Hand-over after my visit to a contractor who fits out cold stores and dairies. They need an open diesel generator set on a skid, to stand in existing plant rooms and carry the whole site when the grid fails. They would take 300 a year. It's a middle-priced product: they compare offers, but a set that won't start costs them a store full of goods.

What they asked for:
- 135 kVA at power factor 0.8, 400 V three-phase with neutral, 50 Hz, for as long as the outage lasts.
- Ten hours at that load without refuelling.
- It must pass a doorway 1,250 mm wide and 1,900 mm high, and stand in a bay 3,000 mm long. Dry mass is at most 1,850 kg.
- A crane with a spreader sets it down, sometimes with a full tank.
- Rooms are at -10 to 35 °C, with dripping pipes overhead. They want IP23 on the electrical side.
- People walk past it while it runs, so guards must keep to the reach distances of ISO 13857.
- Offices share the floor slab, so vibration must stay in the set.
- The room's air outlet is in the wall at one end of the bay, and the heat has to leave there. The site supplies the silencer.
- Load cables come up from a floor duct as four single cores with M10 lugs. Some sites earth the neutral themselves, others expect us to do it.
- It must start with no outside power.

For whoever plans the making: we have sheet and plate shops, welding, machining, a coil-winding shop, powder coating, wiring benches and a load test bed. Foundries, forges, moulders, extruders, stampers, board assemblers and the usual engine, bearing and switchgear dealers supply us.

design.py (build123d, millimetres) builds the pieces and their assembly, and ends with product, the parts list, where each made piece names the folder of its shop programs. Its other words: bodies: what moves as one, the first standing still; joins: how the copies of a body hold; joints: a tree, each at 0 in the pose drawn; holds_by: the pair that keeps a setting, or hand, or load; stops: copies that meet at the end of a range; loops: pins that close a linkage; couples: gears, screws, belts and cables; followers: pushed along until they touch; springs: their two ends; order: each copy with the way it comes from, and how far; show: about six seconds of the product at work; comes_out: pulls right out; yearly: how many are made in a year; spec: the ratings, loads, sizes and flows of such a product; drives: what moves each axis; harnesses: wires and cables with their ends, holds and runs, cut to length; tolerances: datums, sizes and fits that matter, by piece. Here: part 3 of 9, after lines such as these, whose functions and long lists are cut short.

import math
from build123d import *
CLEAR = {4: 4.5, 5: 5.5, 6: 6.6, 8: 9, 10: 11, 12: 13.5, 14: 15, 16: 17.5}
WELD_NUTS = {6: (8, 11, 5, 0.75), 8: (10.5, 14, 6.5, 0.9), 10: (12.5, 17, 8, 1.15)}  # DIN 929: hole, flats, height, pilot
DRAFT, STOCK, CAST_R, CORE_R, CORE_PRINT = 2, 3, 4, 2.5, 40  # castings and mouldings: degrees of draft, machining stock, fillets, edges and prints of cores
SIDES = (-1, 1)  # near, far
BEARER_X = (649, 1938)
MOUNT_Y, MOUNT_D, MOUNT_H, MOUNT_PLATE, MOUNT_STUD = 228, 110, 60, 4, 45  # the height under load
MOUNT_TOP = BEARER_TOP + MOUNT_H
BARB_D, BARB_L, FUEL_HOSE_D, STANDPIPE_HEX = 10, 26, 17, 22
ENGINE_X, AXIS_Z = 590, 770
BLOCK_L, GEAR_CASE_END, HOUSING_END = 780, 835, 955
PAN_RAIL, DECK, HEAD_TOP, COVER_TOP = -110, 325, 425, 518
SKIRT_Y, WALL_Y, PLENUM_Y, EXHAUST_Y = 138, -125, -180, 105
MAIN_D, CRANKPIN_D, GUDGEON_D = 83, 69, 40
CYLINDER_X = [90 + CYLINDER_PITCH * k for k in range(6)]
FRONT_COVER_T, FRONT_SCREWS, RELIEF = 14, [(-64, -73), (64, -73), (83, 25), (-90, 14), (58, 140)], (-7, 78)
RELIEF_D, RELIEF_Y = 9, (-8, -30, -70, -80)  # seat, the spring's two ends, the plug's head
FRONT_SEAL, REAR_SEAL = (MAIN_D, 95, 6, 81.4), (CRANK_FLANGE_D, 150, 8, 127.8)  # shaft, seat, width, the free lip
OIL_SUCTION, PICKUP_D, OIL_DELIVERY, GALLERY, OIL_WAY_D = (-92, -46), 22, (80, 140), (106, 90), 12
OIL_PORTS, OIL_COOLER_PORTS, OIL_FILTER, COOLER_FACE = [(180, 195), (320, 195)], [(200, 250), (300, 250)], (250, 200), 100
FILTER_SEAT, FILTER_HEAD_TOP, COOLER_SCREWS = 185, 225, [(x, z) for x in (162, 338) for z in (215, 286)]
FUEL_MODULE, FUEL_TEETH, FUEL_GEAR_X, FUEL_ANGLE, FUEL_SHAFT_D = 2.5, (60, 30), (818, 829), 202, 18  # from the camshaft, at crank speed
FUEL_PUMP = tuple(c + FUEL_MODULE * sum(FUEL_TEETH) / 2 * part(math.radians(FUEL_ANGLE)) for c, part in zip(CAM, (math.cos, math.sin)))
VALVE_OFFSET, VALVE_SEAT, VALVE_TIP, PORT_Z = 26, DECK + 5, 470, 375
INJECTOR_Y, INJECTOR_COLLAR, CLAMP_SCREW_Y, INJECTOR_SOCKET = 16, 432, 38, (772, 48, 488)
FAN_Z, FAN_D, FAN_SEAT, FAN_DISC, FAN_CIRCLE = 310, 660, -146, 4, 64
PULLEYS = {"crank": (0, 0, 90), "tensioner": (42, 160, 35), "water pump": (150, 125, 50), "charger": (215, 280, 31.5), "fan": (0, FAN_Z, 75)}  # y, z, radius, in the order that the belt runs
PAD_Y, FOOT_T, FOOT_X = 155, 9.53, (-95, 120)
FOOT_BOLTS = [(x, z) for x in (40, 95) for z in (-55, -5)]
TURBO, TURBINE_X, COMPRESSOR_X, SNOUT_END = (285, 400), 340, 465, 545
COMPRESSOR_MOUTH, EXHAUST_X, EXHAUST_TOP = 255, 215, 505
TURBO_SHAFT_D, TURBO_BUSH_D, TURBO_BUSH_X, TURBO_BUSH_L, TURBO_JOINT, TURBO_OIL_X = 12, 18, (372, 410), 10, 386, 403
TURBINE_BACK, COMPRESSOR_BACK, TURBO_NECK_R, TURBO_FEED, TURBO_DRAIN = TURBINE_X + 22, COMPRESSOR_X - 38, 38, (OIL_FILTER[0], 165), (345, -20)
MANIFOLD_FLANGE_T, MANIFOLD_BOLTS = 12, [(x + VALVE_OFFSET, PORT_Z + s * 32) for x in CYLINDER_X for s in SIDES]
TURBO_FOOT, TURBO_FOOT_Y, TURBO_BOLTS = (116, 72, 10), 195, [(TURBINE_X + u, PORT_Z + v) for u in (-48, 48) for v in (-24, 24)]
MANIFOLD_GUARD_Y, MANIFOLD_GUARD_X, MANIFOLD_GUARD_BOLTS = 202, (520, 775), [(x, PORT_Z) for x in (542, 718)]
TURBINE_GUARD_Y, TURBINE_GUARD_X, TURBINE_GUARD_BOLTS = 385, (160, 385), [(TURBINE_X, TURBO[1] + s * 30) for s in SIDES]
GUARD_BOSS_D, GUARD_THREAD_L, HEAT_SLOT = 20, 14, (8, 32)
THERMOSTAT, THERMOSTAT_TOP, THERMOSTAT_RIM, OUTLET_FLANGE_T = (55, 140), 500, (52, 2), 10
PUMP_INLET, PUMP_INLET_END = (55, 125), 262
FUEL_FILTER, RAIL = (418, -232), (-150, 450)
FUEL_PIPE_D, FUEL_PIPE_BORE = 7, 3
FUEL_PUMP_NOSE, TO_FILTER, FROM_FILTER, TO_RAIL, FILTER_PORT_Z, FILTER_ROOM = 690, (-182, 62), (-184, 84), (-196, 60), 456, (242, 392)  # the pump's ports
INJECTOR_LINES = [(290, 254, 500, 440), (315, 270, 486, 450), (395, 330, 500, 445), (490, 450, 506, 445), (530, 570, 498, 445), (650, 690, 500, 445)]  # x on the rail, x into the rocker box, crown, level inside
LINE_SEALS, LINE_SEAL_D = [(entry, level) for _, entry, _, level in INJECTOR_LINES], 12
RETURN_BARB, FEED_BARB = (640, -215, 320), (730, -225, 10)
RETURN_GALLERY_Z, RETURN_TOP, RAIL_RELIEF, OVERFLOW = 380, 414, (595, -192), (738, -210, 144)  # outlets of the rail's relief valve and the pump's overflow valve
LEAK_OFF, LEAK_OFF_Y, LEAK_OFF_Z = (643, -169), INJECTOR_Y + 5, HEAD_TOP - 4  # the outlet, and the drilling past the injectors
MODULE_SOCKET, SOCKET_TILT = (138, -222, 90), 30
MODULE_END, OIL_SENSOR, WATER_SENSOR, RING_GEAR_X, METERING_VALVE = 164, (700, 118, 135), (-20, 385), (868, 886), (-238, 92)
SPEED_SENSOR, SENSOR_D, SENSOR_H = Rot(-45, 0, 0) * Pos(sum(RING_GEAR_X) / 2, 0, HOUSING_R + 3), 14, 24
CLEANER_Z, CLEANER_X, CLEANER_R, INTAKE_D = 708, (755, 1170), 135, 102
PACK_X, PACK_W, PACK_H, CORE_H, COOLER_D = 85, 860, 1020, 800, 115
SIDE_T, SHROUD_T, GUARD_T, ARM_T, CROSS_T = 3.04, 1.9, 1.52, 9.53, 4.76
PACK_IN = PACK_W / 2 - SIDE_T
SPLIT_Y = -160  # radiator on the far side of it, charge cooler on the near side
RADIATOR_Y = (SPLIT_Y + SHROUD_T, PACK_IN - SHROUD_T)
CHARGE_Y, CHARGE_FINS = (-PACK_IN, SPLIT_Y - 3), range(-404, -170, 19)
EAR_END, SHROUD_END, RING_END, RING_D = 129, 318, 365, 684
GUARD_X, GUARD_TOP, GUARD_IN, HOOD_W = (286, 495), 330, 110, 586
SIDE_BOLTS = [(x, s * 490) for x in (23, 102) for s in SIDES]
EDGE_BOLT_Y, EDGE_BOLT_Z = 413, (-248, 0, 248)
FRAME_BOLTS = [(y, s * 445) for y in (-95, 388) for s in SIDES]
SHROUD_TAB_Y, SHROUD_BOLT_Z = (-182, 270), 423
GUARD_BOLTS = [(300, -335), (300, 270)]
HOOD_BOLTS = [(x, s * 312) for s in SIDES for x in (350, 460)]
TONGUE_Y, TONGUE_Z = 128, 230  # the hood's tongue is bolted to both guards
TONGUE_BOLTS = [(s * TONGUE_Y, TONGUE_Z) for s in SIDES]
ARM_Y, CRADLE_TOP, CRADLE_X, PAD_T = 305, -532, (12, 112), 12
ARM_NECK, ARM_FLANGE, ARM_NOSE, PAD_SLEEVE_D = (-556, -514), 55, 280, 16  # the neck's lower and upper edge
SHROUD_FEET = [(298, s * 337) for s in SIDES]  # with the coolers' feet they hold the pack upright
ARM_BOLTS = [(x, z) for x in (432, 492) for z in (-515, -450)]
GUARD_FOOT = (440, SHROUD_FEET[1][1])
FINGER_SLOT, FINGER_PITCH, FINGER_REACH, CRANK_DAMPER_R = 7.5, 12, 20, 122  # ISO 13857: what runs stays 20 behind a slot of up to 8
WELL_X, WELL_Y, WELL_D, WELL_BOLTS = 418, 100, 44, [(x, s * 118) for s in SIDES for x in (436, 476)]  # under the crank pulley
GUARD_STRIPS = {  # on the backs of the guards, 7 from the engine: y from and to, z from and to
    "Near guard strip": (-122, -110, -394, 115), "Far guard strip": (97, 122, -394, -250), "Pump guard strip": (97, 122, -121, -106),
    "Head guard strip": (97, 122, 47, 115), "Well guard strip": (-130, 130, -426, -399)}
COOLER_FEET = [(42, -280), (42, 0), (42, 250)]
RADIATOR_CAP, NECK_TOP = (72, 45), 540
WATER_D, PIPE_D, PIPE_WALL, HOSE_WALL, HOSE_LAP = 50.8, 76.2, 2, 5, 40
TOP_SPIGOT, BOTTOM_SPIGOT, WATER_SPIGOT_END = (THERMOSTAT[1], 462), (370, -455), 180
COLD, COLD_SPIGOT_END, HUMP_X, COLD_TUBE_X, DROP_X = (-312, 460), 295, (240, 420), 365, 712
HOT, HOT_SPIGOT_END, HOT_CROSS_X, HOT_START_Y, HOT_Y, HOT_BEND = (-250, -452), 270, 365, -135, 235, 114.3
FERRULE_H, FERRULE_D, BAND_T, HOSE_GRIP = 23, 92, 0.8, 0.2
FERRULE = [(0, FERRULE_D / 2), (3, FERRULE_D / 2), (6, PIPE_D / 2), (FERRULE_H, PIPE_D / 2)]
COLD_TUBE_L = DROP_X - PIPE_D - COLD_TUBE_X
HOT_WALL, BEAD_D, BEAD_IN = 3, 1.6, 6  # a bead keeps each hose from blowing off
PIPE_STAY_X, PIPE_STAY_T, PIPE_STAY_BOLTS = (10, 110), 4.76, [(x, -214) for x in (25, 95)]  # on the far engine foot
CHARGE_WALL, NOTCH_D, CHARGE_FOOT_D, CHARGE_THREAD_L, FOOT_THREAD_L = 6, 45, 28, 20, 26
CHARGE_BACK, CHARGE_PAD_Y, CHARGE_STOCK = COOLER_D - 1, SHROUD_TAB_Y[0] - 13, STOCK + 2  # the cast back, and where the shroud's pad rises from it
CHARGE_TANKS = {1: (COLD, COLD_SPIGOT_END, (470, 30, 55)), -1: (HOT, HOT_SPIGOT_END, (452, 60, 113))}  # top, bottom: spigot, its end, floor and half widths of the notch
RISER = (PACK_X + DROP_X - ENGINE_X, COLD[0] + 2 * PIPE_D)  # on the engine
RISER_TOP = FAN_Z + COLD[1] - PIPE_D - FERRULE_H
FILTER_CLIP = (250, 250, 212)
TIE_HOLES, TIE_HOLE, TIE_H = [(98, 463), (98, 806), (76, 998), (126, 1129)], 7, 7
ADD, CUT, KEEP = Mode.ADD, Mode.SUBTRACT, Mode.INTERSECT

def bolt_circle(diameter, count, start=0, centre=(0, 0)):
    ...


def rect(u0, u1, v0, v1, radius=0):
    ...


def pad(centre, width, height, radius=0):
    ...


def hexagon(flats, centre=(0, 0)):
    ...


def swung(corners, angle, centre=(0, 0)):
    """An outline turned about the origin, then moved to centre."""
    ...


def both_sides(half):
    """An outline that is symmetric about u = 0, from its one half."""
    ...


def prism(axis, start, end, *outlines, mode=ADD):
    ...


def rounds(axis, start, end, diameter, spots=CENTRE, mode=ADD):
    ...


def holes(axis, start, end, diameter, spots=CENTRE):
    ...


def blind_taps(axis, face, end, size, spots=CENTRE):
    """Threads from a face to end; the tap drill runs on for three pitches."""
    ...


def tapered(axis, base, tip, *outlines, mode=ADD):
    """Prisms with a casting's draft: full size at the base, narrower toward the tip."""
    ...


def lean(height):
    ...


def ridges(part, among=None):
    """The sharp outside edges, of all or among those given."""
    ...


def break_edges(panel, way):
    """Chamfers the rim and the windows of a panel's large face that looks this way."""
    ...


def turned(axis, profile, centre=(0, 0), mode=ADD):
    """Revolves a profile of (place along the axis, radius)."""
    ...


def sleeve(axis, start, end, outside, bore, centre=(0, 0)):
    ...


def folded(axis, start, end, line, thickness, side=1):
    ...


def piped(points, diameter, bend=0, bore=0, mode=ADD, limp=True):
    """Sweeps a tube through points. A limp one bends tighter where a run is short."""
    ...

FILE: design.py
def make_front_cover():
    """Shuts the oil pump: it draws on the near side and delivers on the far side."""
    depth, (seat, _, _, plug) = -FRONT_COVER_T / 2, RELIEF_Y
    with BuildPart() as ports:
        sleeve("x", depth, 0, 128, 100)
        prism("x", depth, 0, pad((0, 0), 34, 140), mode=CUT)
        prism("x", depth, 0, [(-54, -14), (-44, -36), (-97, -61, 10), (-106, -39, 10)], [(38, 38), (52, 26), (90, 141, 6), (75, 151, 6)], rect(-28, -20, 52, RELIEF[1] + 2, 3))
    with BuildPart() as cover:
        prism("x", -FRONT_COVER_T, 0, [(-107, -84, 14), (94, -84, 14), (94, 158, 12), (50, 158, 12), (30, 92, 20), (plug, 92, 4), (plug, 55, 20), (-107, 20, 40)])
        add(ports.part, mode=CUT)
        holes("x", -FRONT_COVER_T, 0, MAIN_D + 1)
        holes("x", -FRONT_COVER_T, FRONT_SEAL[2] - FRONT_COVER_T, FRONT_SEAL[1])
        holes("y", seat, 60, RELIEF_D - 3, [RELIEF])
        holes("y", plug, seat, RELIEF_D, [RELIEF])
        holes("x", -FRONT_COVER_T, 0, CLEAR[8], FRONT_SCREWS)
        holes("x", -FRONT_COVER_T, 8 - FRONT_COVER_T, 14, FRONT_SCREWS)
    return cover.part


def make_relief_plunger():
    """Uncovers the way back to the suction side at 4 bar."""
    with BuildPart() as plunger:
        rounds("y", *RELIEF_Y[:2], RELIEF_D - 0.04, [RELIEF])
    return plunger.part


def make_relief_spring():
    with BuildPart() as spring:
        sleeve("y", *RELIEF_Y[1:3], RELIEF_D - 0.6, RELIEF_D - 2.6, RELIEF)
    return spring.part


def make_relief_plug():
    with BuildPart() as plug:
        rounds("y", *RELIEF_Y[2:], RELIEF_D, [RELIEF])
        prism("y", RELIEF_Y[3] - 5, RELIEF_Y[3], hexagon(11, RELIEF))
    return plug.part


def oil_cooler_outline(grow=0):
    (start, z), (end, _) = OIL_COOLER_PORTS
    return pad(((start + end) / 2, z), end - start + 40 + 2 * grow, 60 + 2 * grow, 18 + grow)


def make_oil_cooler():
    """Three hollow plates in the block's water jacket."""
    plates = [COOLER_FACE - 8 * k for k in (1, 2, 3)]
    with BuildPart() as cooler:
        rounds("y", plates[-1], COOLER_FACE, 22, OIL_COOLER_PORTS)
        for y in plates:
            prism("y", y, y + 5, oil_cooler_outline())
            prism("y", y + 1, y + 4, oil_cooler_outline(-1), mode=CUT)
        holes("y", plates[-1] + 1, COOLER_FACE, OIL_WAY_D, OIL_COOLER_PORTS)
    return cooler.part


def make_oil_filter_head():
    """Covers the cooler. The oil passes from the block through cooler and filter, and back to the block and up to the turbocharger."""
    (x, y), face, deep = OIL_FILTER, COOLER_FACE - 4, COOLER_FACE + 16
    ((in_x, low), (out_x, _)), ((first, high), (last, _)) = OIL_PORTS, OIL_COOLER_PORTS
    level, dirty = (FILTER_SEAT + FILTER_HEAD_TOP) / 2, x - 30
    with BuildPart() as head:
        prism("y", COOLER_FACE, COOLER_FACE + 28, rect(150, 350, 175, 300, 15))
        prism("z", FILTER_SEAT, FILTER_HEAD_TOP, rect(200, 300, COOLER_FACE + 2, FILTER_CLIP[1], 25))
        rounds("z", FILTER_SEAT - 16, FILTER_SEAT, 24, [OIL_FILTER])
        for way in ([(in_x, face, low), (in_x, deep, low), (first, deep, high), (first, face, high)],
                    [(last, face, high), (last, deep, high), (dirty, deep, high - 10), (dirty, deep, level), (dirty, y, level), (dirty, y, FILTER_SEAT)],
                    [(x, y, FILTER_SEAT - 16), (x, y, low), (x, deep, low), (out_x, deep, low), (out_x, face, low)]):
            piped(way, OIL_WAY_D, 8, mode=CUT)
        holes("z", low, FILTER_HEAD_TOP, 5, [TURBO_FEED])
        holes("y", COOLER_FACE, deep, CLEAR[8], COOLER_SCREWS)
        holes("y", COOLER_FACE + 12, COOLER_FACE + 28, 14, COOLER_SCREWS)
        holes("y", FILTER_CLIP[1] - 14, FILTER_CLIP[1], 6, [FILTER_CLIP[::2]])
    return head.part


def make_oil_filter():
    with BuildPart() as can:
        turned("z", [(FILTER_SEAT, 12), (FILTER_SEAT, 47), (15, 47, 12), (15, 0), (16, 0), (16, 46, 11), (FILTER_SEAT - 8, 46), (FILTER_SEAT - 8, 12)], OIL_FILTER)
        turned("z", rect(FILTER_SEAT - 3, FILTER_SEAT, 20, 40), OIL_FILTER, CUT)
        holes("z", FILTER_SEAT - 8, FILTER_SEAT, 8, bolt_circle(60, 6, 0, OIL_FILTER))
    return can.part


def make_oil_element():
    top = FILTER_SEAT - 8
    with BuildPart() as element:
        turned("z", [(top, 12), (top, 20), (top - 6, 20), (top - 6, 41), (28, 41), (28, 0), (31, 0), (31, 20), (top - 9, 20), (top - 9, 12)], OIL_FILTER)
    return element.part


def make_sensor(reach):
    """Origin on its seat; the socket is on top."""
    with BuildPart() as sensor:
        turned("z", [(-reach, 0), (-reach, SENSOR_D / 2, 2), (0, SENSOR_D / 2), (0, 9.5), (SENSOR_H, 9.5, 1), (SENSOR_H, 0)])
        prism("z", 0, 8, hexagon(22))
    return sensor.part


def make_loom_saddle():
    """Screwed in by its stud; the loom runs along y."""
    with BuildPart() as saddle:
        rounds("z", 1 - TIE_H, 0, 6)
        prism("z", 0, TIE_H, pad((0, 0), 10, 14, 2))
        prism("x", -5, 5, rect(-3, 3, 2, 4.5), mode=CUT)
    return saddle.part


def make_exhaust_manifold():
    ports, log, face = [(x + VALVE_OFFSET, PORT_Z) for x in CYLINDER_X], (155, PORT_Z), EXHAUST_Y + MANIFOLD_FLANGE_T
    with BuildPart() as manifold:
        turned("x", [(92, 0), (92, 32, 14), (748, 32, 14), (748, 0)], log)
        prism("y", EXHAUST_Y, face, *[pad(p, 48, 86, 14) for p in ports])
        rounds("y", EXHAUST_Y, log[0], 42, ports)
        prism("y", log[0], TURBO_FOOT_Y, pad((TURBINE_X, PORT_Z), *TURBO_FOOT))
        rounds("y", log[0], MANIFOLD_GUARD_Y, GUARD_BOSS_D, MANIFOLD_GUARD_BOLTS)
        holes("y", MANIFOLD_GUARD_Y - GUARD_THREAD_L, MANIFOLD_GUARD_Y, 8, MANIFOLD_GUARD_BOLTS)
        holes("x", 100, 740, 50, [log])
        holes("y", EXHAUST_Y, log[0], 30, ports)
        holes("y", log[0], TURBO_FOOT_Y, 44, [(TURBINE_X, PORT_Z)])
        holes("y", EXHAUST_Y, face, CLEAR[8], MANIFOLD_BOLTS)
        holes("y", TURBO_FOOT_Y - 17, TURBO_FOOT_Y, 8, TURBO_BOLTS)
    return manifold.part


def make_turbine_housing():
    t, joint = TURBINE_X, TURBO_JOINT
    outlet = [(t - 34, *TURBO), (EXHAUST_X, *TURBO), (EXHAUST_X, TURBO[0], EXHAUST_TOP)]
    with BuildPart() as housing:
        turned("x", [(t - 38, 0), (t - 38, 80, 28), (t + 38, 80, 28), (t + 38, 44), (joint - 4, 44), (joint - 2, 49), (joint, 49), (joint, 0)], TURBO)
        prism("y", TURBO_FOOT_Y, 260, pad((t, PORT_Z), 64, 62, 10))
        prism("y", TURBO_FOOT_Y, TURBO_FOOT_Y + MANIFOLD_FLANGE_T, pad((t, PORT_Z), *TURBO_FOOT))
        holes("y", TURBO_FOOT_Y, TURBO_FOOT_Y + MANIFOLD_FLANGE_T, CLEAR[8], TURBO_BOLTS)
        rounds("y", TURBO[0], TURBINE_GUARD_Y, GUARD_BOSS_D, TURBINE_GUARD_BOLTS)
        holes("y", TURBINE_GUARD_Y - GUARD_THREAD_L, TURBINE_GUARD_Y, 8, TURBINE_GUARD_BOLTS)
        piped(outlet, 88, 60, limp=False)
        rounds("z", EXHAUST_TOP - 12, EXHAUST_TOP, 150, [outlet[-1][:2]])  # flange for the site's silencer
        holes("z", EXHAUST_TOP - 12, EXHAUST_TOP, 11, bolt_circle(124, 4, 45, outlet[-1][:2]))
        piped(outlet, 76, 60, mode=CUT, limp=False)
        turned("x", [(t - 34, 0), (t - 34, 37), (t - 20, 31), (t + 4, 31, 5), (t + 4, 44), (t - 28, 44, 6), (t - 28, 72, 20), (t + 28, 72, 20), (t + 28, 46), (t + 18, 44), (t + 18, TURBO_NECK_R), (joint, TURBO_NECK_R), (joint, 0)], TURBO, CUT)
        holes("y", TURBO_FOOT_Y, 232, 44, [(t, PORT_Z)])
    return housing.part


def make_compressor_housing():
    c, back = COMPRESSOR_X, COMPRESSOR_BACK
    with BuildPart() as housing:
        turned("x", [(back - 7, 0), (back - 7, 94, 30), (c + 42, 94, 30), (c + 42, INTAKE_D / 2), (SNOUT_END, INTAKE_D / 2), (SNOUT_END, 0)], TURBO)
        rounds("z", COMPRESSOR_MOUTH, TURBO[1], PIPE_D, [(c, HOT_Y)])
        turned("x", [(back, 0), (back, 87, 24), (c + 34, 87, 24), (c + 34, 52, 8), (back + 9, 52), (back + 9, 30, 10), (c + 10, 30), (SNOUT_END, INTAKE_D / 2 - 5), (SNOUT_END, 0)], TURBO, CUT)
        holes("x", back - 7, back, 90, [TURBO])
        holes("z", COMPRESSOR_MOUTH, TURBO[1] - 50, 64, [(c, HOT_Y)])
    return housing.part


def make_turbo_centre():
    """Bearing housing, with its origin on the shaft: oil comes in on top, passes both bushes and drains below."""
    joint, r, x = TURBO_JOINT, TURBO_NECK_R, TURBO_OIL_X
    first, last = TURBO_BUSH_X
    with BuildPart() as housing:
        turned("x", [(TURBINE_BACK, 0), (TURBINE_BACK, r), (joint, r), (joint, 49), (joint + 2, 49), (joint + 4, 44), (joint + 4, 30, 3), (COMPRESSOR_BACK - 7, 30, 3), (COMPRESSOR_BACK - 7, 45), (COMPRESSOR_BACK, 45), (COMPRESSOR_BACK, 0)])
        rounds("z", -r, r, 22, [(x, 0)])
        holes("x", TURBINE_BACK, COMPRESSOR_BACK, TURBO_SHAFT_D + 0.2)
        holes("x", first, last + TURBO_BUSH_L, TURBO_BUSH_D)
        holes("x", first + TURBO_BUSH_L + 12, last - 1, TURBO_BUSH_D + 6)
        holes("z", -r, -8, 14, [(x - 2, 0)])
        holes("z", 22, r, 6, [(x, 0)])
        for bush in TURBO_BUSH_X:
            piped([(x, 0, 26), (bush + TURBO_BUSH_L / 2, 0, 17), (bush + TURBO_BUSH_L / 2, 0, 0)], 3, 4, mode=CUT)
    return housing.part


def make_turbo_bush():
    with BuildPart() as bush:
        sleeve("x", 0, TURBO_BUSH_L, TURBO_BUSH_D, TURBO_SHAFT_D + 0.06)
        holes("z", -TURBO_BUSH_D, TURBO_BUSH_D, 2, [(TURBO_BUSH_L / 2, 0)])
    return bush.part


def make_turbo_band():
    with BuildPart() as band:
        turned("x", both_sides([(2, 49), (3.6, 45), (5, 45), (3.5, 50.5)]))
        prism("x", -5, 5, rect(-22, 22, 50, 58, 3))  # trunnions and bolt
    return band.part


def bladed(outline, count, pitch):
    """Blades that fill a wheel's outline, set at pitch to the shaft."""
    middle = (outline[0][0] + outline[-1][0]) / 2
    with Locations([Rot(360 * k / count, 0, 0) * Pos(middle, 29, 0) * Rot(0, pitch, 0) for k in range(count)]):
        Box(60, 38, 1.2)
    turned("x", outline, mode=KEEP)


def make_turbine_wheel():
    """Friction-welded to the shaft."""
    back, nose = TURBINE_BACK - 0.3, TURBINE_X - 18
    with BuildPart() as wheel:
        bladed([(back - 1, 0), (back - 1, 36), (TURBINE_X + 5, 36), (TURBINE_X + 5, 30.3, 5.5), (nose, 30.3), (nose, 0)], 11, 20)
        turned("x", [(nose - 4, 0), (nose - 4, 14.5, 3), (back - 3, 14.5, 20), (back - 3, 36.5), (back, 36.5), (back, TURBO_SHAFT_D / 2), (COMPRESSOR_X + 10, TURBO_SHAFT_D / 2), (COMPRESSOR_X + 10, 0)])
    return wheel.part


def make_compressor_wheel():
    """With its lock nut."""
    back, nose = COMPRESSOR_BACK + 0.3, COMPRESSOR_X - 2
    with BuildPart() as wheel:
        bladed([(back + 1, 0), (back + 1, 42), (back + 8, 42), (back + 8, 29.3, 10.7), (nose, 29.3), (nose, 0)], 12, 20)
        turned("x", [(back, 0), (back, 42.5), (back + 2, 42.5), (back + 2, 14, 24), (nose + 2, 14, 2), (nose + 2, 0)])
        prism("x", nose + 2, nose + 10, hexagon(17))
        holes("x", back, nose + 10, TURBO_SHAFT_D)
    return wheel.part


def make_turbo_feed_pipe():
    (y, z), x, top = TURBO, TURBO_OIL_X, TURBO[1] + TURBO_NECK_R
    with BuildPart() as pipe:
        for level, at in ((FILTER_HEAD_TOP, TURBO_FEED), (top, (x, y))):
            prism("z", level, level + 14, hexagon(17, at))
            holes("z", level, level + 14, 6, [at])
        piped([(*TURBO_FEED, FILTER_HEAD_TOP), (*TURBO_FEED, 275), (x, 205, 300), (x, 205, z + 80), (x, y, z + 80), (x, y, top)], 8, 20, 5)
    return pipe.part


def make_turbo_drain_pipe():
    (y, z), (x, level) = TURBO, TURBO_DRAIN
    with BuildPart() as pipe:
        piped([(TURBO_OIL_X, y, z - TURBO_NECK_R), (TURBO_OIL_X, y, 285), (x, 180, 170), (x, 180, level), (x, 126, level)], 20, 25, 17)
    return pipe.part


def make_intake_elbow():
    with BuildPart() as elbow:
        turned("z", [(HEAD_TOP, 22), (HEAD_TOP, 40), (COVER_TOP - 14, 38), (COVER_TOP - 14, 41), (COVER_TOP, 41), (COVER_TOP, 32)], RISER)
    return elbow.part


def make_intake_riser():
    """With the air shut-off valve, its solenoid and the solenoid's lead."""
    x, y = RISER
    with BuildPart() as riser:
        turned("z", [(COVER_TOP, 32), (COVER_TOP, 39), (530, 39), (532, 44), (574, 44, 5), (578, 35), (RISER_TOP - 7, 34), (RISER_TOP - 3, FERRULE_D / 2), (RISER_TOP, FERRULE_D / 2), (RISER_TOP, 29)], RISER)
        prism("y", y - 22, y + 6, [(x + 36, 560), (x + 80, 590), (x + 70, 605), (x + 36, 598)])
        piped([(x + 52, y - 10, 592), (x + 104, y - 10, 612)], 46)
        piped([(x + 100, y - 10, 600), (x + 132, y - 10, 548), (x + 100, y - 10, 512), (x + 56, y - 10, 578)], 7, 24)
    return riser.part


def make_fuel_rail():
    """With its six lines, which pass the rocker box's wall to the injectors."""
    (y, z), outside, inside = RAIL, -127, -108
    with BuildPart() as rail:
        turned("x", [(275, 0), (275, 14, 4), (715, 14, 4), (715, 0)], RAIL)
        prism("z", HEAD_TOP, z, *[pad((x, y), 24, 20) for x in (365, 620)])
        prism("z", z + 8, z + 24, *[hexagon(17, (line[0], y)) for line in INJECTOR_LINES])
        rounds("y", -119, -113, LINE_SEAL_D, LINE_SEALS)
        for x, (start, entry, top, level) in zip(CYLINDER_X, INJECTOR_LINES):
            jog = [(entry, inside, level), (x, inside, level)] * (entry != x)
            line = [(start, y, z), (start, y, top), (entry, outside, top), (entry, outside, level), *jog, (x, INJECTOR_Y - 10, level)]
            piped(line, FUEL_PIPE_D, 9)
            piped(line, FUEL_PIPE_BORE, 9, mode=CUT)
        holes("x", 283, 707, 10, [RAIL])
        holes("x", 707, 715, FUEL_PIPE_BORE, [RAIL])
        prism("y", RAIL_RELIEF[1], y - 8, hexagon(19, (RAIL_RELIEF[0], z)))  # relief valve
        holes("y", RAIL_RELIEF[1], y, FUEL_PIPE_BORE, [(RAIL_RELIEF[0], z)])
        rounds("y", y - 18, y - 14, FUEL_PIPE_BORE + 1, [(RAIL_RELIEF[0], z)])  # its needle, shut
    return rail.part


def make_fuel_filter():
    x, y = FUEL_FILTER
    with BuildPart() as unit:
        turned("z", [(236, 0), (236, 48, 10), (392, 48), (392, 50), (404, 50), (404, 40), (430, 40), (430, 46), (444, 46, 5), (444, 0)], FUEL_FILTER)
        prism("x", x - 42, x + 42, [(y - 22, 440), (y - 22, 472, 8), (-168, 472, 8), (-168, HEAD_TOP), (-186, HEAD_TOP), (-186, 440)])
        prism("x", x - 62, x + 62, hexagon(20, (y, FILTER_PORT_Z)))
        # in round the element and out of its middle
        holes("z", *FILTER_ROOM, 88, [FUEL_FILTER])
        piped([(x - 62, y, FILTER_PORT_Z), (x - 32, y, FILTER_PORT_Z), (x - 32, y, 404), (x - 40, y, FILTER_ROOM[1] - 4)], 8, 6, mode=CUT)
        piped([(x + 62, y, FILTER_PORT_Z), (x, y, FILTER_PORT_Z), (x, y, FILTER_ROOM[1] - 4)], 6, 6, mode=CUT)
    return unit.part


def make_fuel_element(centre, floor, roof):
    with BuildPart() as element:
        sleeve("z", floor, roof, 68, 24, centre)
    return element.part


def make_fuel_pump():
    with BuildPart() as pump:
        turned("x", [(FUEL_PUMP_NOSE, 0), (FUEL_PUMP_NOSE, 34, 8), (712, 34), (712, 48, 8), (765, 48), (765, 54), (BLOCK_L, 54), (BLOCK_L, 0)], FUEL_PUMP)
        prism("x", 716, 760, *[swung(rect(20, 62, -20, 20, 6), angle, FUEL_PUMP) for angle in (100, 160, 245)])
        turned("x", [(672, 0), (672, 14, 3), (700, 14), (700, 21), (720, 21), (720, 0)], METERING_VALVE)
        holes("x", 715, BLOCK_L, FUEL_SHAFT_D + 0.06, [FUEL_PUMP])
        prism("z", FEED_BARB[2], 40, hexagon(19, FEED_BARB[:2]))
        rounds("z", FEED_BARB[2] - BARB_L, FEED_BARB[2], BARB_D, [FEED_BARB[:2]])
        prism("z", FUEL_PUMP[1] + 50, OVERFLOW[2], hexagon(17, OVERFLOW[:2]))  # overflow valve, which also bleeds the air
        holes("z", FUEL_PUMP[1] + 32, OVERFLOW[2], 6, [OVERFLOW[:2]])
        # the lift stage feeds the filter, and the plungers feed the rail
        piped([(*FEED_BARB[:2], FEED_BARB[2] - BARB_L), (*FEED_BARB[:2], 48), (FEED_BARB[0], TO_FILTER[0], 48), (708, *TO_FILTER), (FUEL_PUMP_NOSE, *TO_FILTER)], 7, 6, mode=CUT)
        piped([(FUEL_PUMP_NOSE, *FROM_FILTER), (738, *FROM_FILTER), (738, -206, 108), (738, -232, 84), (706, -212, 66), (700, *TO_RAIL), (FUEL_PUMP_NOSE, *TO_RAIL)], FUEL_PIPE_BORE, 4, mode=CUT)
    return pump.part

def make_engine_pipework():
    x, y, z = RETURN_BARB
    filter_x, port = FUEL_FILTER[0], (FUEL_FILTER[1], FILTER_PORT_Z)
    fuel_lines = [  # run, diameter, bend, bore: to the filter, back to the pump, and on to the rail
        ([(filter_x - 62, *port), (335, *port), (338, -200, 410), (338, -200, 290), (322, -170, 250), (322, -170, 195), (392, -170, 150), (440, -165, -40), (650, -165, -42), (655, *TO_FILTER), (FUEL_PUMP_NOSE, *TO_FILTER)], 11, 35, 8),
        ([(filter_x + 62, *port), (520, *port), (520, -200, 330), (478, -160, 225), (490, -168, 150), (525, -168, 92), (600, -168, 92), (650, *FROM_FILTER), (FUEL_PUMP_NOSE, *FROM_FILTER)], 9, 30, 6),
        ([(715, *RAIL), (752, *RAIL), (745, -200, 425), (668, -196, 335), (668, -196, 190), (628, -196, 100), (640, *TO_RAIL), (FUEL_PUMP_NOSE, *TO_RAIL)], 8, 25, FUEL_PIPE_BORE)]
    return_lines = [  # from the pump's overflow, the rail's relief valve and the injectors' leak-off
        ([OVERFLOW, (*OVERFLOW[:2], 180), (690, y, 235), (690, y, RETURN_GALLERY_Z), (x + 14, y, RETURN_GALLERY_Z)], 8, 16, 6),
        ([(*RAIL_RELIEF, RAIL[1]), (RAIL_RELIEF[0], y, RAIL[1]), (RAIL_RELIEF[0], y, RETURN_TOP)], 8, 11, 6),
        ([(*LEAK_OFF, HEAD_TOP), (*LEAK_OFF, HEAD_TOP + 20), (LEAK_OFF[0], y, HEAD_TOP + 20), (LEAK_OFF[0], y, RETURN_TOP)], 6, 9, 4)]
    with BuildPart() as pipes:
        prism("y", y - 12, PLENUM_Y, rect(x - 55, x + 14, 356, RETURN_TOP, 6))  # return manifold
        prism("z", z, 356, hexagon(19, (x, y)))
        rounds("z", z - BARB_L, z, BARB_D, [(x, y)])
        holes("x", x - 50, x + 14, 5.5, [(y, RETURN_GALLERY_Z)])
        holes("z", z - BARB_L, RETURN_GALLERY_Z + 6, 7, [(x, y)])
        holes("z", RETURN_GALLERY_Z, RETURN_TOP, 4, [(RAIL_RELIEF[0], y), (LEAK_OFF[0], y)])
        for line in fuel_lines + return_lines:
            piped(*line)
        piped([(388, -195, 73), (388, -195, -15), (435, -172, -58), (550, -168, -70), (550, -SKIRT_Y, -70)], 12, 40)  # dipstick tube
        piped([(185, WALL_Y, 312), (185, -200, 312), (250, -200, 296), (250, -200, 170), (268, -200, 40), (262, -190, -55), (240, -SKIRT_Y - 30, -55), (240, -SKIRT_Y, -55)], 20, 30)  # breather
        piped([(290, -SKIRT_Y, 130), (290, -188, 130), (345, -196, 100), (345, -196, 0), (345, -SKIRT_Y, 0)], 14, 20)
    return pipes.part


def make_dipstick():
    loop = lambda inset: swung(rect(inset, 108 - inset, inset - 16, 16 - inset, 15.9 - inset), 245, (376, 86))
    with BuildPart() as handle:
        turned("z", [(73, 0), (73, 12), (84, 12), (84, 19, 3), (94, 19, 3), (94, 0)], (388, -195))
        prism("y", -222, -200, pad((377, 86), 14, 12, 3))
        prism("y", -222, -212, loop(0))
        prism("y", -222, -212, loop(10), mode=CUT)
    return handle.part


def make_engine_module():
    x, y, z = MODULE_SOCKET
    with BuildPart() as module:
        prism("y", -176, -148, rect(30, MODULE_END, 40, 290, 10))
        prism("y", -184, -176, *[rect(fin, fin + 5, 55, 275) for fin in range(42, 150, 13)])
        rounds("y", -148, -SKIRT_Y, 18, [(45, 60), (125, 60)])
        rounds("y", -148, WALL_Y, 18, [(45, 270), (125, 270)])
        prism("y", y - 14, -176, swung(rect(-22, 22, 0, 55, 4), SOCKET_TILT, (x, z)))
    return module.part


def engine_foot(side):
    """Channel from the block's pad to the mount; its outer leg carries an arm of the cooling pack."""
    sole, (front, rear) = MOUNT_TOP - AXIS_Z, FOOT_X
    arm_bolts = [(PACK_X + x - ENGINE_X, FAN_Z + z) for x, z in ARM_BOLTS]
    with BuildPart() as foot:
        folded("x", front, rear, [(side * PAD_Y, 18), (side * PAD_Y, sole), (side * ARM_Y, sole), (side * ARM_Y, -118)], FOOT_T, side)
        prism("y", side * PAD_Y, side * (PAD_Y + FOOT_T), [(front, 18), (front, sole + 62), (-30, sole + 62, 20), (15, -90, 20), (15, 18)], mode=CUT)
        prism("y", side * ARM_Y, side * (ARM_Y - FOOT_T), [(10, -118), (30, sole + 62, 15), (rear, sole + 62), (rear, -118)], mode=CUT)
        holes("y", side * PAD_Y, side * (PAD_Y + FOOT_T), CLEAR[12], FOOT_BOLTS)
        holes("y", side * ARM_Y, side * (ARM_Y - FOOT_T), 10, arm_bolts)  # tapped M10
        holes("z", sole, sole + FOOT_T, CLEAR[16], [(BEARER_X[0] - ENGINE_X, side * MOUNT_Y)])
    return foot.part


def make_near_engine_foot():
    return engine_foot(-1)


def make_far_engine_foot():
    with BuildPart() as foot:
        add(engine_foot(1))
        holes("y", PAD_Y, PAD_Y + FOOT_T, 8, PIPE_STAY_BOLTS)  # tapped M8
    return foot.part


# ======== Cooling pack

def pack_arm(side):
    """The coolers stand on its tip, the shroud and the guard on its flange."""
    y, top, end, (low, high) = side * ARM_Y, -CORE_H / 2, 515, ARM_NECK
    with BuildPart() as arm:
        prism("y", y, y + side * ARM_T, [(CRADLE_X[0], low, 4), (end, low, 4), (end, top - 26), (ARM_NOSE, top - 26), (ARM_NOSE, top - 58, 20), (228, high, 40), (CRADLE_X[0], high, 4)])
        folded("x", ARM_NOSE, end, [(y, top - 30), (y, top), (y + side * ARM_FLANGE, top)], ARM_T, -side)
        holes("y", y, y + side * ARM_T, CLEAR[10], ARM_BOLTS)
        holes("y", y, y + side * ARM_T, 14, [(325, -484)])
        holes("z", top - ARM_T, top, CLEAR[8], arm_flange_bolts(side))
    return arm.part


def arm_flange_bolts(side):
    return [SHROUD_FEET[side > 0], (GUARD_FOOT[0], side * GUARD_FOOT[1])]


def make_near_arm():
    return pack_arm(-1)


def make_far_arm():
    return pack_arm(1)


def make_cross_angle():
    with BuildPart() as angle:
        folded("y", -ARM_Y, ARM_Y, [(CRADLE_X[1], CRADLE_TOP), (CRADLE_X[0], CRADLE_TOP), (CRADLE_X[0], CRADLE_TOP - 48)], CROSS_T)
        holes("z", CRADLE_TOP - CROSS_T, CRADLE_TOP, CLEAR[10], COOLER_FEET)
    return angle.part


def make_cooler_pad():
    with BuildPart() as rubber:
        sleeve("z", 0, PAD_T, 38, PAD_SLEEVE_D)
    return rubber.part


def make_pad_sleeve():
    """The foot's bolt is tightened on this, against the tank's metal insert."""
    with BuildPart() as tube:
        sleeve("z", 0, PAD_T, PAD_SLEEVE_D, 10.5)
    return tube.part


def make_radiator_core():
    """Flat tubes with open gaps for the fin packs between them."""
    near, far, half = RADIATOR_Y[0] + 3, RADIATOR_Y[1] - 3, CORE_H / 2
    with BuildPart() as core:
        prism("z", -half, half, [(SHROUD_T, near), (90, near), (90, far), (SHROUD_T, far), (SHROUD_T, 400), (8, 400), (8, -130), (SHROUD_T, -130)])
        prism("x", 0, 90, *[rect(y, y + 4, 4 - half, half - 4) for y in range(-127, 395, 8)], mode=CUT)
        prism("z", -half, half, *[rect(14, 84, y + 5, y + 7) for y in range(-127, 387, 8)], mode=CUT)
        holes("x", 0, 20, 6, [(EDGE_BOLT_Y, z) for z in EDGE_BOLT_Z])
    return core.part


def make_radiator_header():
    with BuildPart() as header:
        prism("z", -6, 6, rect(SHROUD_T, COOLER_D - 1, RADIATOR_Y[0] + 3, RADIATOR_Y[1] - 3, 6))
        prism("z", -6, 6, rect(12, 88, -126, 396, 6), mode=CUT)
    return header.part


def radiator_tank(side, height, spigot):
    near, far, rim = RADIATOR_Y[0] + 6, RADIATOR_Y[1], side * (CORE_H / 2 + 12)
    front_bolts = [p for p in FRAME_BOLTS if p[1] * side > 0]
    back_bolt = [(SHROUD_TAB_Y[1], side * SHROUD_BOLT_Z)]
    with BuildPart() as tank:
        prism("y", near, far - 6, [(8, rim), (8, side * height, 16), (96, side * height, 16), (96, rim)])
        prism("x", 3, 12, *[rect(y, y + 9, rim, side * (height - 10)) for y in range(-72, 362, 21)])
        prism("y", far - 26, far, rect(8, COOLER_D, side * 470, side * 504, 6))
        rounds("x", SHROUD_T, 12, 22, front_bolts)
        rounds("x", 90, COOLER_D, 20, back_bolt)
        rounds("x", 90, WATER_SPIGOT_END, WATER_D, [spigot])
        prism("z", rim, side * (height - 8), rect(26, 90, -124, 394, 6), mode=CUT)
        holes("x", 60, WATER_SPIGOT_END, WATER_D - 8, [spigot])
        holes("x", 0, 23, 8, front_bolts)
        holes("x", COOLER_D - 21, COOLER_D, 8, back_bolt)
        holes("y", far - 20, far, 8, [p for p in SIDE_BOLTS if p[1] * side > 0])
    return tank.part


def make_radiator_top_tank():
    x, y = RADIATOR_CAP
    with BuildPart() as tank:
        add(radiator_tank(1, 520, TOP_SPIGOT))
        rounds("z", 514, NECK_TOP, 44, [RADIATOR_CAP])
        piped([(x, y, 528), (x, y + 60, 528), (x - 20, y + 110, 523), (x - 20, 370, 523)], 10, 20)  # overflow
        holes("z", 500, NECK_TOP, 34, [RADIATOR_CAP])
    return tank.part


def make_radiator_bottom_tank():
    sole = CRADLE_TOP + PAD_T
    with BuildPart() as tank:
        add(radiator_tank(-1, 492, BOTTOM_SPIGOT))
        rounds("z", sole, -488, 38, COOLER_FEET[1:])
        holes("z", sole, sole + FOOT_THREAD_L, 10, COOLER_FEET[1:])
        prism("z", -512, -490, hexagon(19, (40, 150)))  # drain cock
    return tank.part


def make_radiator_cap():
    with BuildPart() as cap:
        turned("z", [(0, 0), (0, 22), (-6, 22), (-6, 27), (6, 27, 3), (6, 12), (9, 10), (9, 0)])
        prism("z", 1, 5, pad((0, 0), 20, 74, 8))
    return cap.part


def make_radiator_frame(dressed=True):
    half = PACK_H / 2
    with BuildPart() as frame:
        folded("z", -half, half, [(COOLER_D, PACK_IN), (0, PACK_IN), (0, SPLIT_Y), (COOLER_D, SPLIT_Y)], SHROUD_T)
        window = [(-82, half), (-82, 415), (-128, 365), (-128, -365), (-82, -415), (-82, -488), (372, -488), (372, -415), (398, -365), (398, 365), (372, 415), (372, half)]
        prism("x", 0, SHROUD_T, window, mode=CUT)
        holes("x", 0, SHROUD_T, CLEAR[8], FRAME_BOLTS)
        holes("x", 0, SHROUD_T, CLEAR[6], [(EDGE_BOLT_Y, z) for z in EDGE_BOLT_Z])
        holes("y", PACK_IN - SHROUD_T, PACK_IN, CLEAR[8], SIDE_BOLTS)
        if dressed:
            break_edges(frame, "-x")
    return frame.part


def make_charge_core():
    (near, far), half = CHARGE_Y, CORE_H / 2
    with BuildPart() as core:
        prism("z", -half, half, rect(0, COOLER_D, near, far, 5))
        prism("x", 0, COOLER_D, *[rect(y, y + 7, 4 - half, half - 4) for y in CHARGE_FINS], mode=CUT)
        prism("z", -half, half, *[rect(8, COOLER_D - 9, y + 9, y + 17) for y in CHARGE_FINS[:-1]], mode=CUT)
        holes("x", 0, 20, 6, [(-EDGE_BOLT_Y, z) for z in EDGE_BOLT_Z])
    return core.part


def charge_notch(side, grow=0):
    """What the notch in a tank's face takes away."""
    (floor, narrow, wide), middle, top = CHARGE_TANKS[side][2], sum(CHARGE_Y) / 2, PACK_H / 2 + 20
    flare = (wide - narrow) / (PACK_H / 2 - floor)
    half = lambda z: narrow + flare * (z - floor) + grow * math.hypot(1, flare)
    low, back = floor - grow, NOTCH_D + grow
    with BuildPart() as notch:
        prism("x", -10, COOLER_D, [(middle + y, side * z, r) for y, z, r in both_sides([(half(top), top, 0), (half(low), low, 10 + grow)])])
        prism("y", middle - 200, middle + 200, [(-10, side * (low - 5)), (back, side * (low - 5)), (back + lean(top - low + 5), side * top), (-10, side * top)], mode=KEEP)
        fillet([edge for edge in notch.faces().sort_by(Axis.X)[-1].edges() if abs(edge.center().Z) < top - 1], CAST_R + grow)
    return notch.part


def charge_tank_outside(side):
    """As cast: drafted both ways from the spigot's axis, with stock on the rim, the outer side and the shroud's pad."""
    (near, far), (spigot, spigot_end, _), r = CHARGE_Y, CHARGE_TANKS[side], PIPE_D / 2
    parting, rim, roof, bead = spigot[1], side * (CORE_H / 2 - STOCK), side * PACK_H / 2, spigot_end - BEAD_IN
    outer, crest = near - CHARGE_STOCK, COOLER_D + CHARGE_STOCK
    plan = [(0, outer, 8), (CHARGE_BACK, outer, 8), (CHARGE_BACK, CHARGE_PAD_Y, CAST_R), (crest, CHARGE_PAD_Y + crest - CHARGE_BACK, 8), (crest, far, 8), (0, far, 8)]
    with BuildPart() as tank:
        tapered("z", parting, roof, plan)  # draft
        fillet(tank.faces().sort_by(Axis.Z)[-(side > 0)].edges(), 5)
        tapered("z", parting, rim, plan)
        add(charge_notch(side), mode=CUT)
        turned("x", [(COOLER_D - 4, 0), (COOLER_D - 4, r + 6), (COOLER_D + 3, r, 8), (bead - 3, r), (bead, r + BEAD_D, 3), (spigot_end, r - 0.5), (spigot_end, 0)], spigot)
        if side < 0:
            sole, foot = CRADLE_TOP + PAD_T, CHARGE_FOOT_D / 2
            shoulder = foot + CAST_R + 1
            turned("z", [(sole, 0), (sole, foot, 2), (roof, foot + lean(sole - roof), CAST_R), (roof, shoulder), (parting - 2, shoulder + lean(roof - parting), CAST_R), (parting, shoulder + 6), (parting, 0)], COOLER_FEET[0])
    return tank.part


def charge_tank_room(side):
    """The sand core's shape, with its prints past the rim and the spigot."""
    (near, far), (spigot, spigot_end, (floor, _, _)), wall = CHARGE_Y, CHARGE_TANKS[side], CHARGE_WALL
    parting, rim, roof = spigot[1], side * (CORE_H / 2 - STOCK - CORE_PRINT), side * (PACK_H / 2 - wall)
    plan = rect(wall, CHARGE_BACK - wall, near + wall - 1, far - wall, 8)
    (front, bolt_z), (rear, _) = [p for p in SIDE_BOLTS if p[1] * side > 0]
    with BuildPart() as room:
        tapered("z", parting, roof, plan)
        fillet(room.faces().sort_by(Axis.Z)[-(side > 0)].edges(), CAST_R)
        tapered("z", parting, rim, plan)
        add(charge_notch(side, wall), mode=CUT)
        tapered("z", roof + side, bolt_z - side * 10, rect(-20, front + 11, near - 20, near + 30, 8), rect(rear - 11, COOLER_D + 20, near - 20, near + 30, 8), mode=CUT)  # bosses behind the threads
        tapered("z", rim, side * (SHROUD_BOLT_Z + 10), rect(COOLER_D - 33, COOLER_D + 20, SHROUD_TAB_Y[0] - 12, far + 20, 8), mode=CUT)
        if side < 0:
            turned("z", [(wall - floor, 0), (wall - floor, 23, CAST_R), (roof - 1, 23 + lean(roof + floor - wall)), (roof - 1, 0)], COOLER_FEET[0], CUT)
        rounds("x", COOLER_D - 2 * wall - 1, spigot_end + CORE_PRINT, PIPE_D - 2 * wall, [spigot])
        fillet([edge for edge in ridges(room.part) if abs(edge.center().Z - rim) > 1 and edge.center().X < COOLER_D], CORE_R)
    return room.part


def charge_tank(side):
    near, rim = CHARGE_Y[0], side * CORE_H / 2
    with BuildPart() as tank:
        add(charge_tank_outside(side))
        add(charge_tank_room(side), mode=CUT)
        prism("x", -10, 400, rect(near, 0, rim, side * PACK_H), mode=KEEP)  # rim and outer side, milled
        prism("z", rim, side * PACK_H, rect(COOLER_D, COOLER_D + 10, CHARGE_PAD_Y - CAST_R, 0), mode=CUT)
        blind_taps("x", COOLER_D, COOLER_D - CHARGE_THREAD_L, 8, [(SHROUD_TAB_Y[0], side * SHROUD_BOLT_Z)])
        blind_taps("y", near, near + CHARGE_THREAD_L, 8, [p for p in SIDE_BOLTS if p[1] * side > 0])
    return tank.part


def make_charge_top_tank():
    return charge_tank(1)


def make_charge_bottom_tank():
    sole = CRADLE_TOP + PAD_T
    with BuildPart() as tank:
        add(charge_tank(-1))
        blind_taps("z", sole, sole + FOOT_THREAD_L, 10, COOLER_FEET[:1])
    return tank.part


def side_plate(side, dressed):
    y, half, core = side * PACK_W / 2, PACK_H / 2, CORE_H / 2
    with BuildPart() as plate:
        prism("y", y, side * PACK_IN, [(0, -half, 4), (EAR_END, -half, 4), (EAR_END, -core, 14), (SHROUD_END, -core), (SHROUD_END, core), (EAR_END, core, 14), (EAR_END, half, 4), (0, half, 4), (0, core - 4), (8, core - 4), (8, 4 - core), (0, 4 - core)])
        folded("z", 10 - core, core - 10, [(20, y), (-SIDE_T, y), (-SIDE_T, y - side * 27)], SIDE_T, side)
        prism("y", y, side * PACK_IN, pad((71, 269), 18, 72, 8.5), mode=CUT)  # lifting slot
        holes("y", y, side * PACK_IN, CLEAR[8], SIDE_BOLTS + GUARD_BOLTS)
        holes("x", -SIDE_T, 0, CLEAR[6], [(side * EDGE_BOLT_Y, z) for z in EDGE_BOLT_Z])
        if dressed:
            break_edges(plate, "y" if side > 0 else "-y")
    return plate.part


def make_near_side_plate(dressed=True):
    return side_plate(-1, dressed)


def make_far_side_plate(dressed=True):
    return side_plate(1, dressed)


def make_shroud():
    half, front, cheek = CORE_H / 2, COOLER_D + 7, SHROUD_END - 36
    with BuildPart() as shroud:
        folded("y", 5 - PACK_IN, PACK_IN - 5, [(front, -half), (SHROUD_END, -half), (SHROUD_END, half), (front, half)], SHROUD_T)
        folded("z", 5 - half, half - 5, [(cheek, -PACK_IN), (SHROUD_END, -PACK_IN), (SHROUD_END, PACK_IN), (cheek, PACK_IN)], SHROUD_T)
        for side in SIDES:
            for y in SHROUD_TAB_Y:
                folded("y", y - 16, y + 16, [(COOLER_D, side * (half + 38)), (COOLER_D, side * (half - SHROUD_T)), (front + 5, side * (half - SHROUD_T))], SHROUD_T, side)
        holes("x", COOLER_D, COOLER_D + SHROUD_T, CLEAR[8], [(y, s * SHROUD_BOLT_Z) for y in SHROUD_TAB_Y for s in SIDES])
        holes("x", cheek, SHROUD_END, RING_D)
        holes("y", -PACK_IN, PACK_IN, WELD_NUTS[8][0], GUARD_BOLTS)
        holes("z", -half, SHROUD_T - half, WELD_NUTS[8][0], SHROUD_FEET)
    return shroud.part


def make_fan_ring():
    with BuildPart() as ring:
        sleeve("x", SHROUD_END, RING_END, RING_D + 2 * SHROUD_T, RING_D)
    return ring.part


def make_fan():
    """Seven pusher blades; origin in the face that seats on the hub."""
    with BuildPart() as blade:
        prism("z", 80, FAN_D / 2, swung(pad((0, 0), 6, 128, 2.5), 28, (-36, 0)))
        prism("x", -80, 10, both_sides([(30, 80), (56, 260, 60), (52, 325, 12), (20, FAN_D / 2 - 1)]), mode=KEEP)
    with BuildPart() as fan:
        rounds("x", -62, 0, 210)
        add([blade.part.rotate(Axis.X, 360 * k / 7) for k in range(7)])
        holes("x", -62, -FAN_DISC, 192)
        holes("x", -FAN_DISC, 0, 25.5)
        holes("x", -FAN_DISC, 0, CLEAR[10], bolt_circle(FAN_CIRCLE, 4))
    return fan.part


def fan_guard(side, notches=()):
    """notches: y, z and radius of what passes through the guard's back."""
    y, (front, rear), floor = side * (PACK_W / 2 + GUARD_T), GUARD_X, -CORE_H / 2
    clear = lambda u, v: all(u > across + r + 38 or abs(v - z) > r + 9 for across, z, r in (*notches, (TONGUE_Y, TONGUE_Z, 4))) and math.hypot(u - 34, v + FAN_Z) > CRANK_DAMPER_R + FINGER_REACH + FINGER_SLOT / 2
    with BuildPart() as guard:
        folded("z", floor + 5, GUARD_TOP - 5, [(rear, side * GUARD_IN), (rear, y), (front, y)], GUARD_T, side)
        folded("x", SHROUD_END + 4, rear - 5, [(side, floor), (y, floor), (y, GUARD_TOP), (side * HOOD_W / 2, GUARD_TOP)], GUARD_T, side)
        prism("y", y, side * PACK_W / 2, [(front, GUARD_TOP - 25), (front + 20, GUARD_TOP - 5), (front, GUARD_TOP - 5)], [(front, floor + 25), (front + 20, floor + 5), (front, floor + 5)], mode=CUT)
        prism("z", floor, floor + GUARD_T, rect(WELL_X, rear + 10, -WELL_Y, WELL_Y, 5), mode=CUT)
        for across, z, r in notches:
            prism("x", rear - GUARD_T, rear, rect(0, across + r, z - r, z + r, r), mode=CUT)
        holes("y", y, side * PACK_W / 2, CLEAR[8], GUARD_BOLTS)
        holes("x", rear - GUARD_T, rear, CLEAR[6], [(side * TONGUE_Y, TONGUE_Z)])
        holes("z", GUARD_TOP - GUARD_T, GUARD_TOP, WELD_NUTS[6][0], HOOD_BOLTS)
        holes("z", floor, floor + GUARD_T, WELD_NUTS[6][0], WELL_BOLTS)
        holes("z", floor, floor + GUARD_T, WELD_NUTS[8][0], [(GUARD_FOOT[0], side * GUARD_FOOT[1])])
        prism("y", y, side * PACK_W / 2, *[pad((x, z), 24, 10) for x in range(356, 480, 28) for z in range(-274, 316, 14)], mode=CUT)
        prism("x", rear - GUARD_T, rear, *[pad((side * u, z), 68, FINGER_SLOT) for u in range(158, 400, 74) for z in range(-372, 316, FINGER_PITCH) if clear(u, z)], mode=CUT)
    return guard.part


def make_near_fan_guard():
    return fan_guard(-1)


def make_far_fan_guard():
    return fan_guard(1, [(PULLEYS[name][0], PULLEYS[name][1] - FAN_Z, radius) for name, radius in (("water pump", 59), ("charger", 70))])


def make_pulley_guard():
    rear, rim = GUARD_X[1], -CORE_H / 2
    with BuildPart() as tray:
        folded("x", WELL_X + 5, rear - 5, both_sides([(-WELL_Y - 32, rim - GUARD_T), (-WELL_Y, rim - GUARD_T), (-WELL_Y, rim - WELL_D)]), GUARD_T)
        folded("y", 5 - WELL_Y, WELL_Y - 5, [(WELL_X, rim - 2), (WELL_X, rim - WELL_D), (rear, rim - WELL_D), (rear, rim - 2)], GUARD_T)
        prism("x", rear - GUARD_T, rear, rect(-WELL_Y - 32, WELL_Y + 32, rim - WELL_D + 9, rim + 3, 3))
        holes("z", rim - GUARD_T, rim, CLEAR[6], WELL_BOLTS)
    return tray.part


def make_guard_strip(name):
    """Welded to a guard's back, so that no finger passes between guard and engine."""
    rear = GUARD_X[1]
    with BuildPart() as strip:
        prism("x", rear, rear + SIDE_T, rect(*GUARD_STRIPS[name], 3))
    return strip.part


def make_fan_hood():
    rear, top, half = GUARD_X[1] - GUARD_T, CORE_H / 2, HOOD_W / 2
    with BuildPart() as hood:
        folded("x", SHROUD_END + 4, rear - 5, both_sides([(half + 32, GUARD_TOP + GUARD_T), (half, GUARD_TOP + GUARD_T), (half, top)]), GUARD_T)
        folded("y", 5 - half, half - 5, [(rear, GUARD_TOP + 2), (rear, top), (rear - 20, top)], GUARD_T)
        prism("x", rear - GUARD_T, rear, rect(-GUARD_IN - 8, GUARD_IN + 8, 40, GUARD_TOP + 10, 6))
        prism("x", rear - GUARD_T, rear, pad((0, TONGUE_Z), 2 * TONGUE_Y + 28, 30, 6))
        prism("x", rear - GUARD_T, rear, *[pad((y, z), 68, 10) for y in range(-222, 223, 74) for z in (347, 361, 375)], mode=CUT)
        holes("z", GUARD_TOP, GUARD_TOP + GUARD_T, CLEAR[6], HOOD_BOLTS)
        holes("x", rear - GUARD_T, rear, WELD_NUTS[6][0], TONGUE_BOLTS)
    return hood.part


# ======== Air, water and fuel lines

def hose(points, bore, bend, wall=HOSE_WALL, limp=False):
    with BuildPart() as line:
        piped(points, bore + 2 * wall, bend, bore - HOSE_GRIP, limp=limp)
    return line.part


def from_engine(x, y, z):
    """A point of the engine, seen from the cooling pack."""
    return (x + ENGINE_X - PACK_X, y, z - FAN_Z)


def make_top_hose():
    end = from_engine(*THERMOSTAT, THERMOSTAT_TOP - HOSE_LAP)
    return hose([(WATER_SPIGOT_END - HOSE_LAP, *TOP_SPIGOT), (end[0], *TOP_SPIGOT), end], WATER_D, 110)


def make_bottom_hose():
    end = from_engine(PUMP_INLET[0], PUMP_INLET_END - HOSE_LAP, PUMP_INLET[1])
    return hose([(WATER_SPIGOT_END - HOSE_LAP, *BOTTOM_SPIGOT), (end[0], *BOTTOM_SPIGOT), (end[0], BOTTOM_SPIGOT[0], end[2]), end], WATER_D, 70)


def make_hump_hose():
    length, bore, wall = HUMP_X[1] - HUMP_X[0], (PIPE_D - HOSE_GRIP) / 2, PIPE_D / 2 + HOSE_WALL
    humps = [p for x in (58, 90, 122) for p in ((x - 14, wall), (x, wall + 13, 9), (x + 14, wall))]
    with BuildPart() as coupler:
        turned("x", [(0, bore), (0, wall), *humps, (length, wall), (length, bore)])
    return coupler.part


def make_cold_tube():
    with BuildPart() as tube:
        sleeve("x", 0, COLD_TUBE_L, PIPE_D, PIPE_D - 2 * PIPE_WALL)
    return tube.part


def make_weld_elbow():
    """Enters along x at the origin and leaves along y."""
    with BuildPart() as elbow:
        piped([(0, 0, 0), (PIPE_D, 0, 0), (PIPE_D, PIPE_D, 0)], PIPE_D, PIPE_D, PIPE_D - 2 * PIPE_WALL, limp=False)
    return elbow.part


def make_pipe_ferrule():
    bore = PIPE_D / 2 - PIPE_WALL
    with BuildPart() as ferrule:
        turned("z", [(0, bore), *FERRULE, (FERRULE_H, bore)])
    return ferrule.part


def make_v_clamp():
    rim = FERRULE_D / 2
    with BuildPart() as clamp:
        turned("z", [(-3, rim), (3, rim), (4.9, rim - 5), (5.7, rim - 5), (3.6, rim + BAND_T), (-3.6, rim + BAND_T), (-5.5, rim - 5), (-4.7, rim - 5)])
        rounds("x", -40, 35, 6, [(-rim - 3.3, 0)])
    return clamp.part
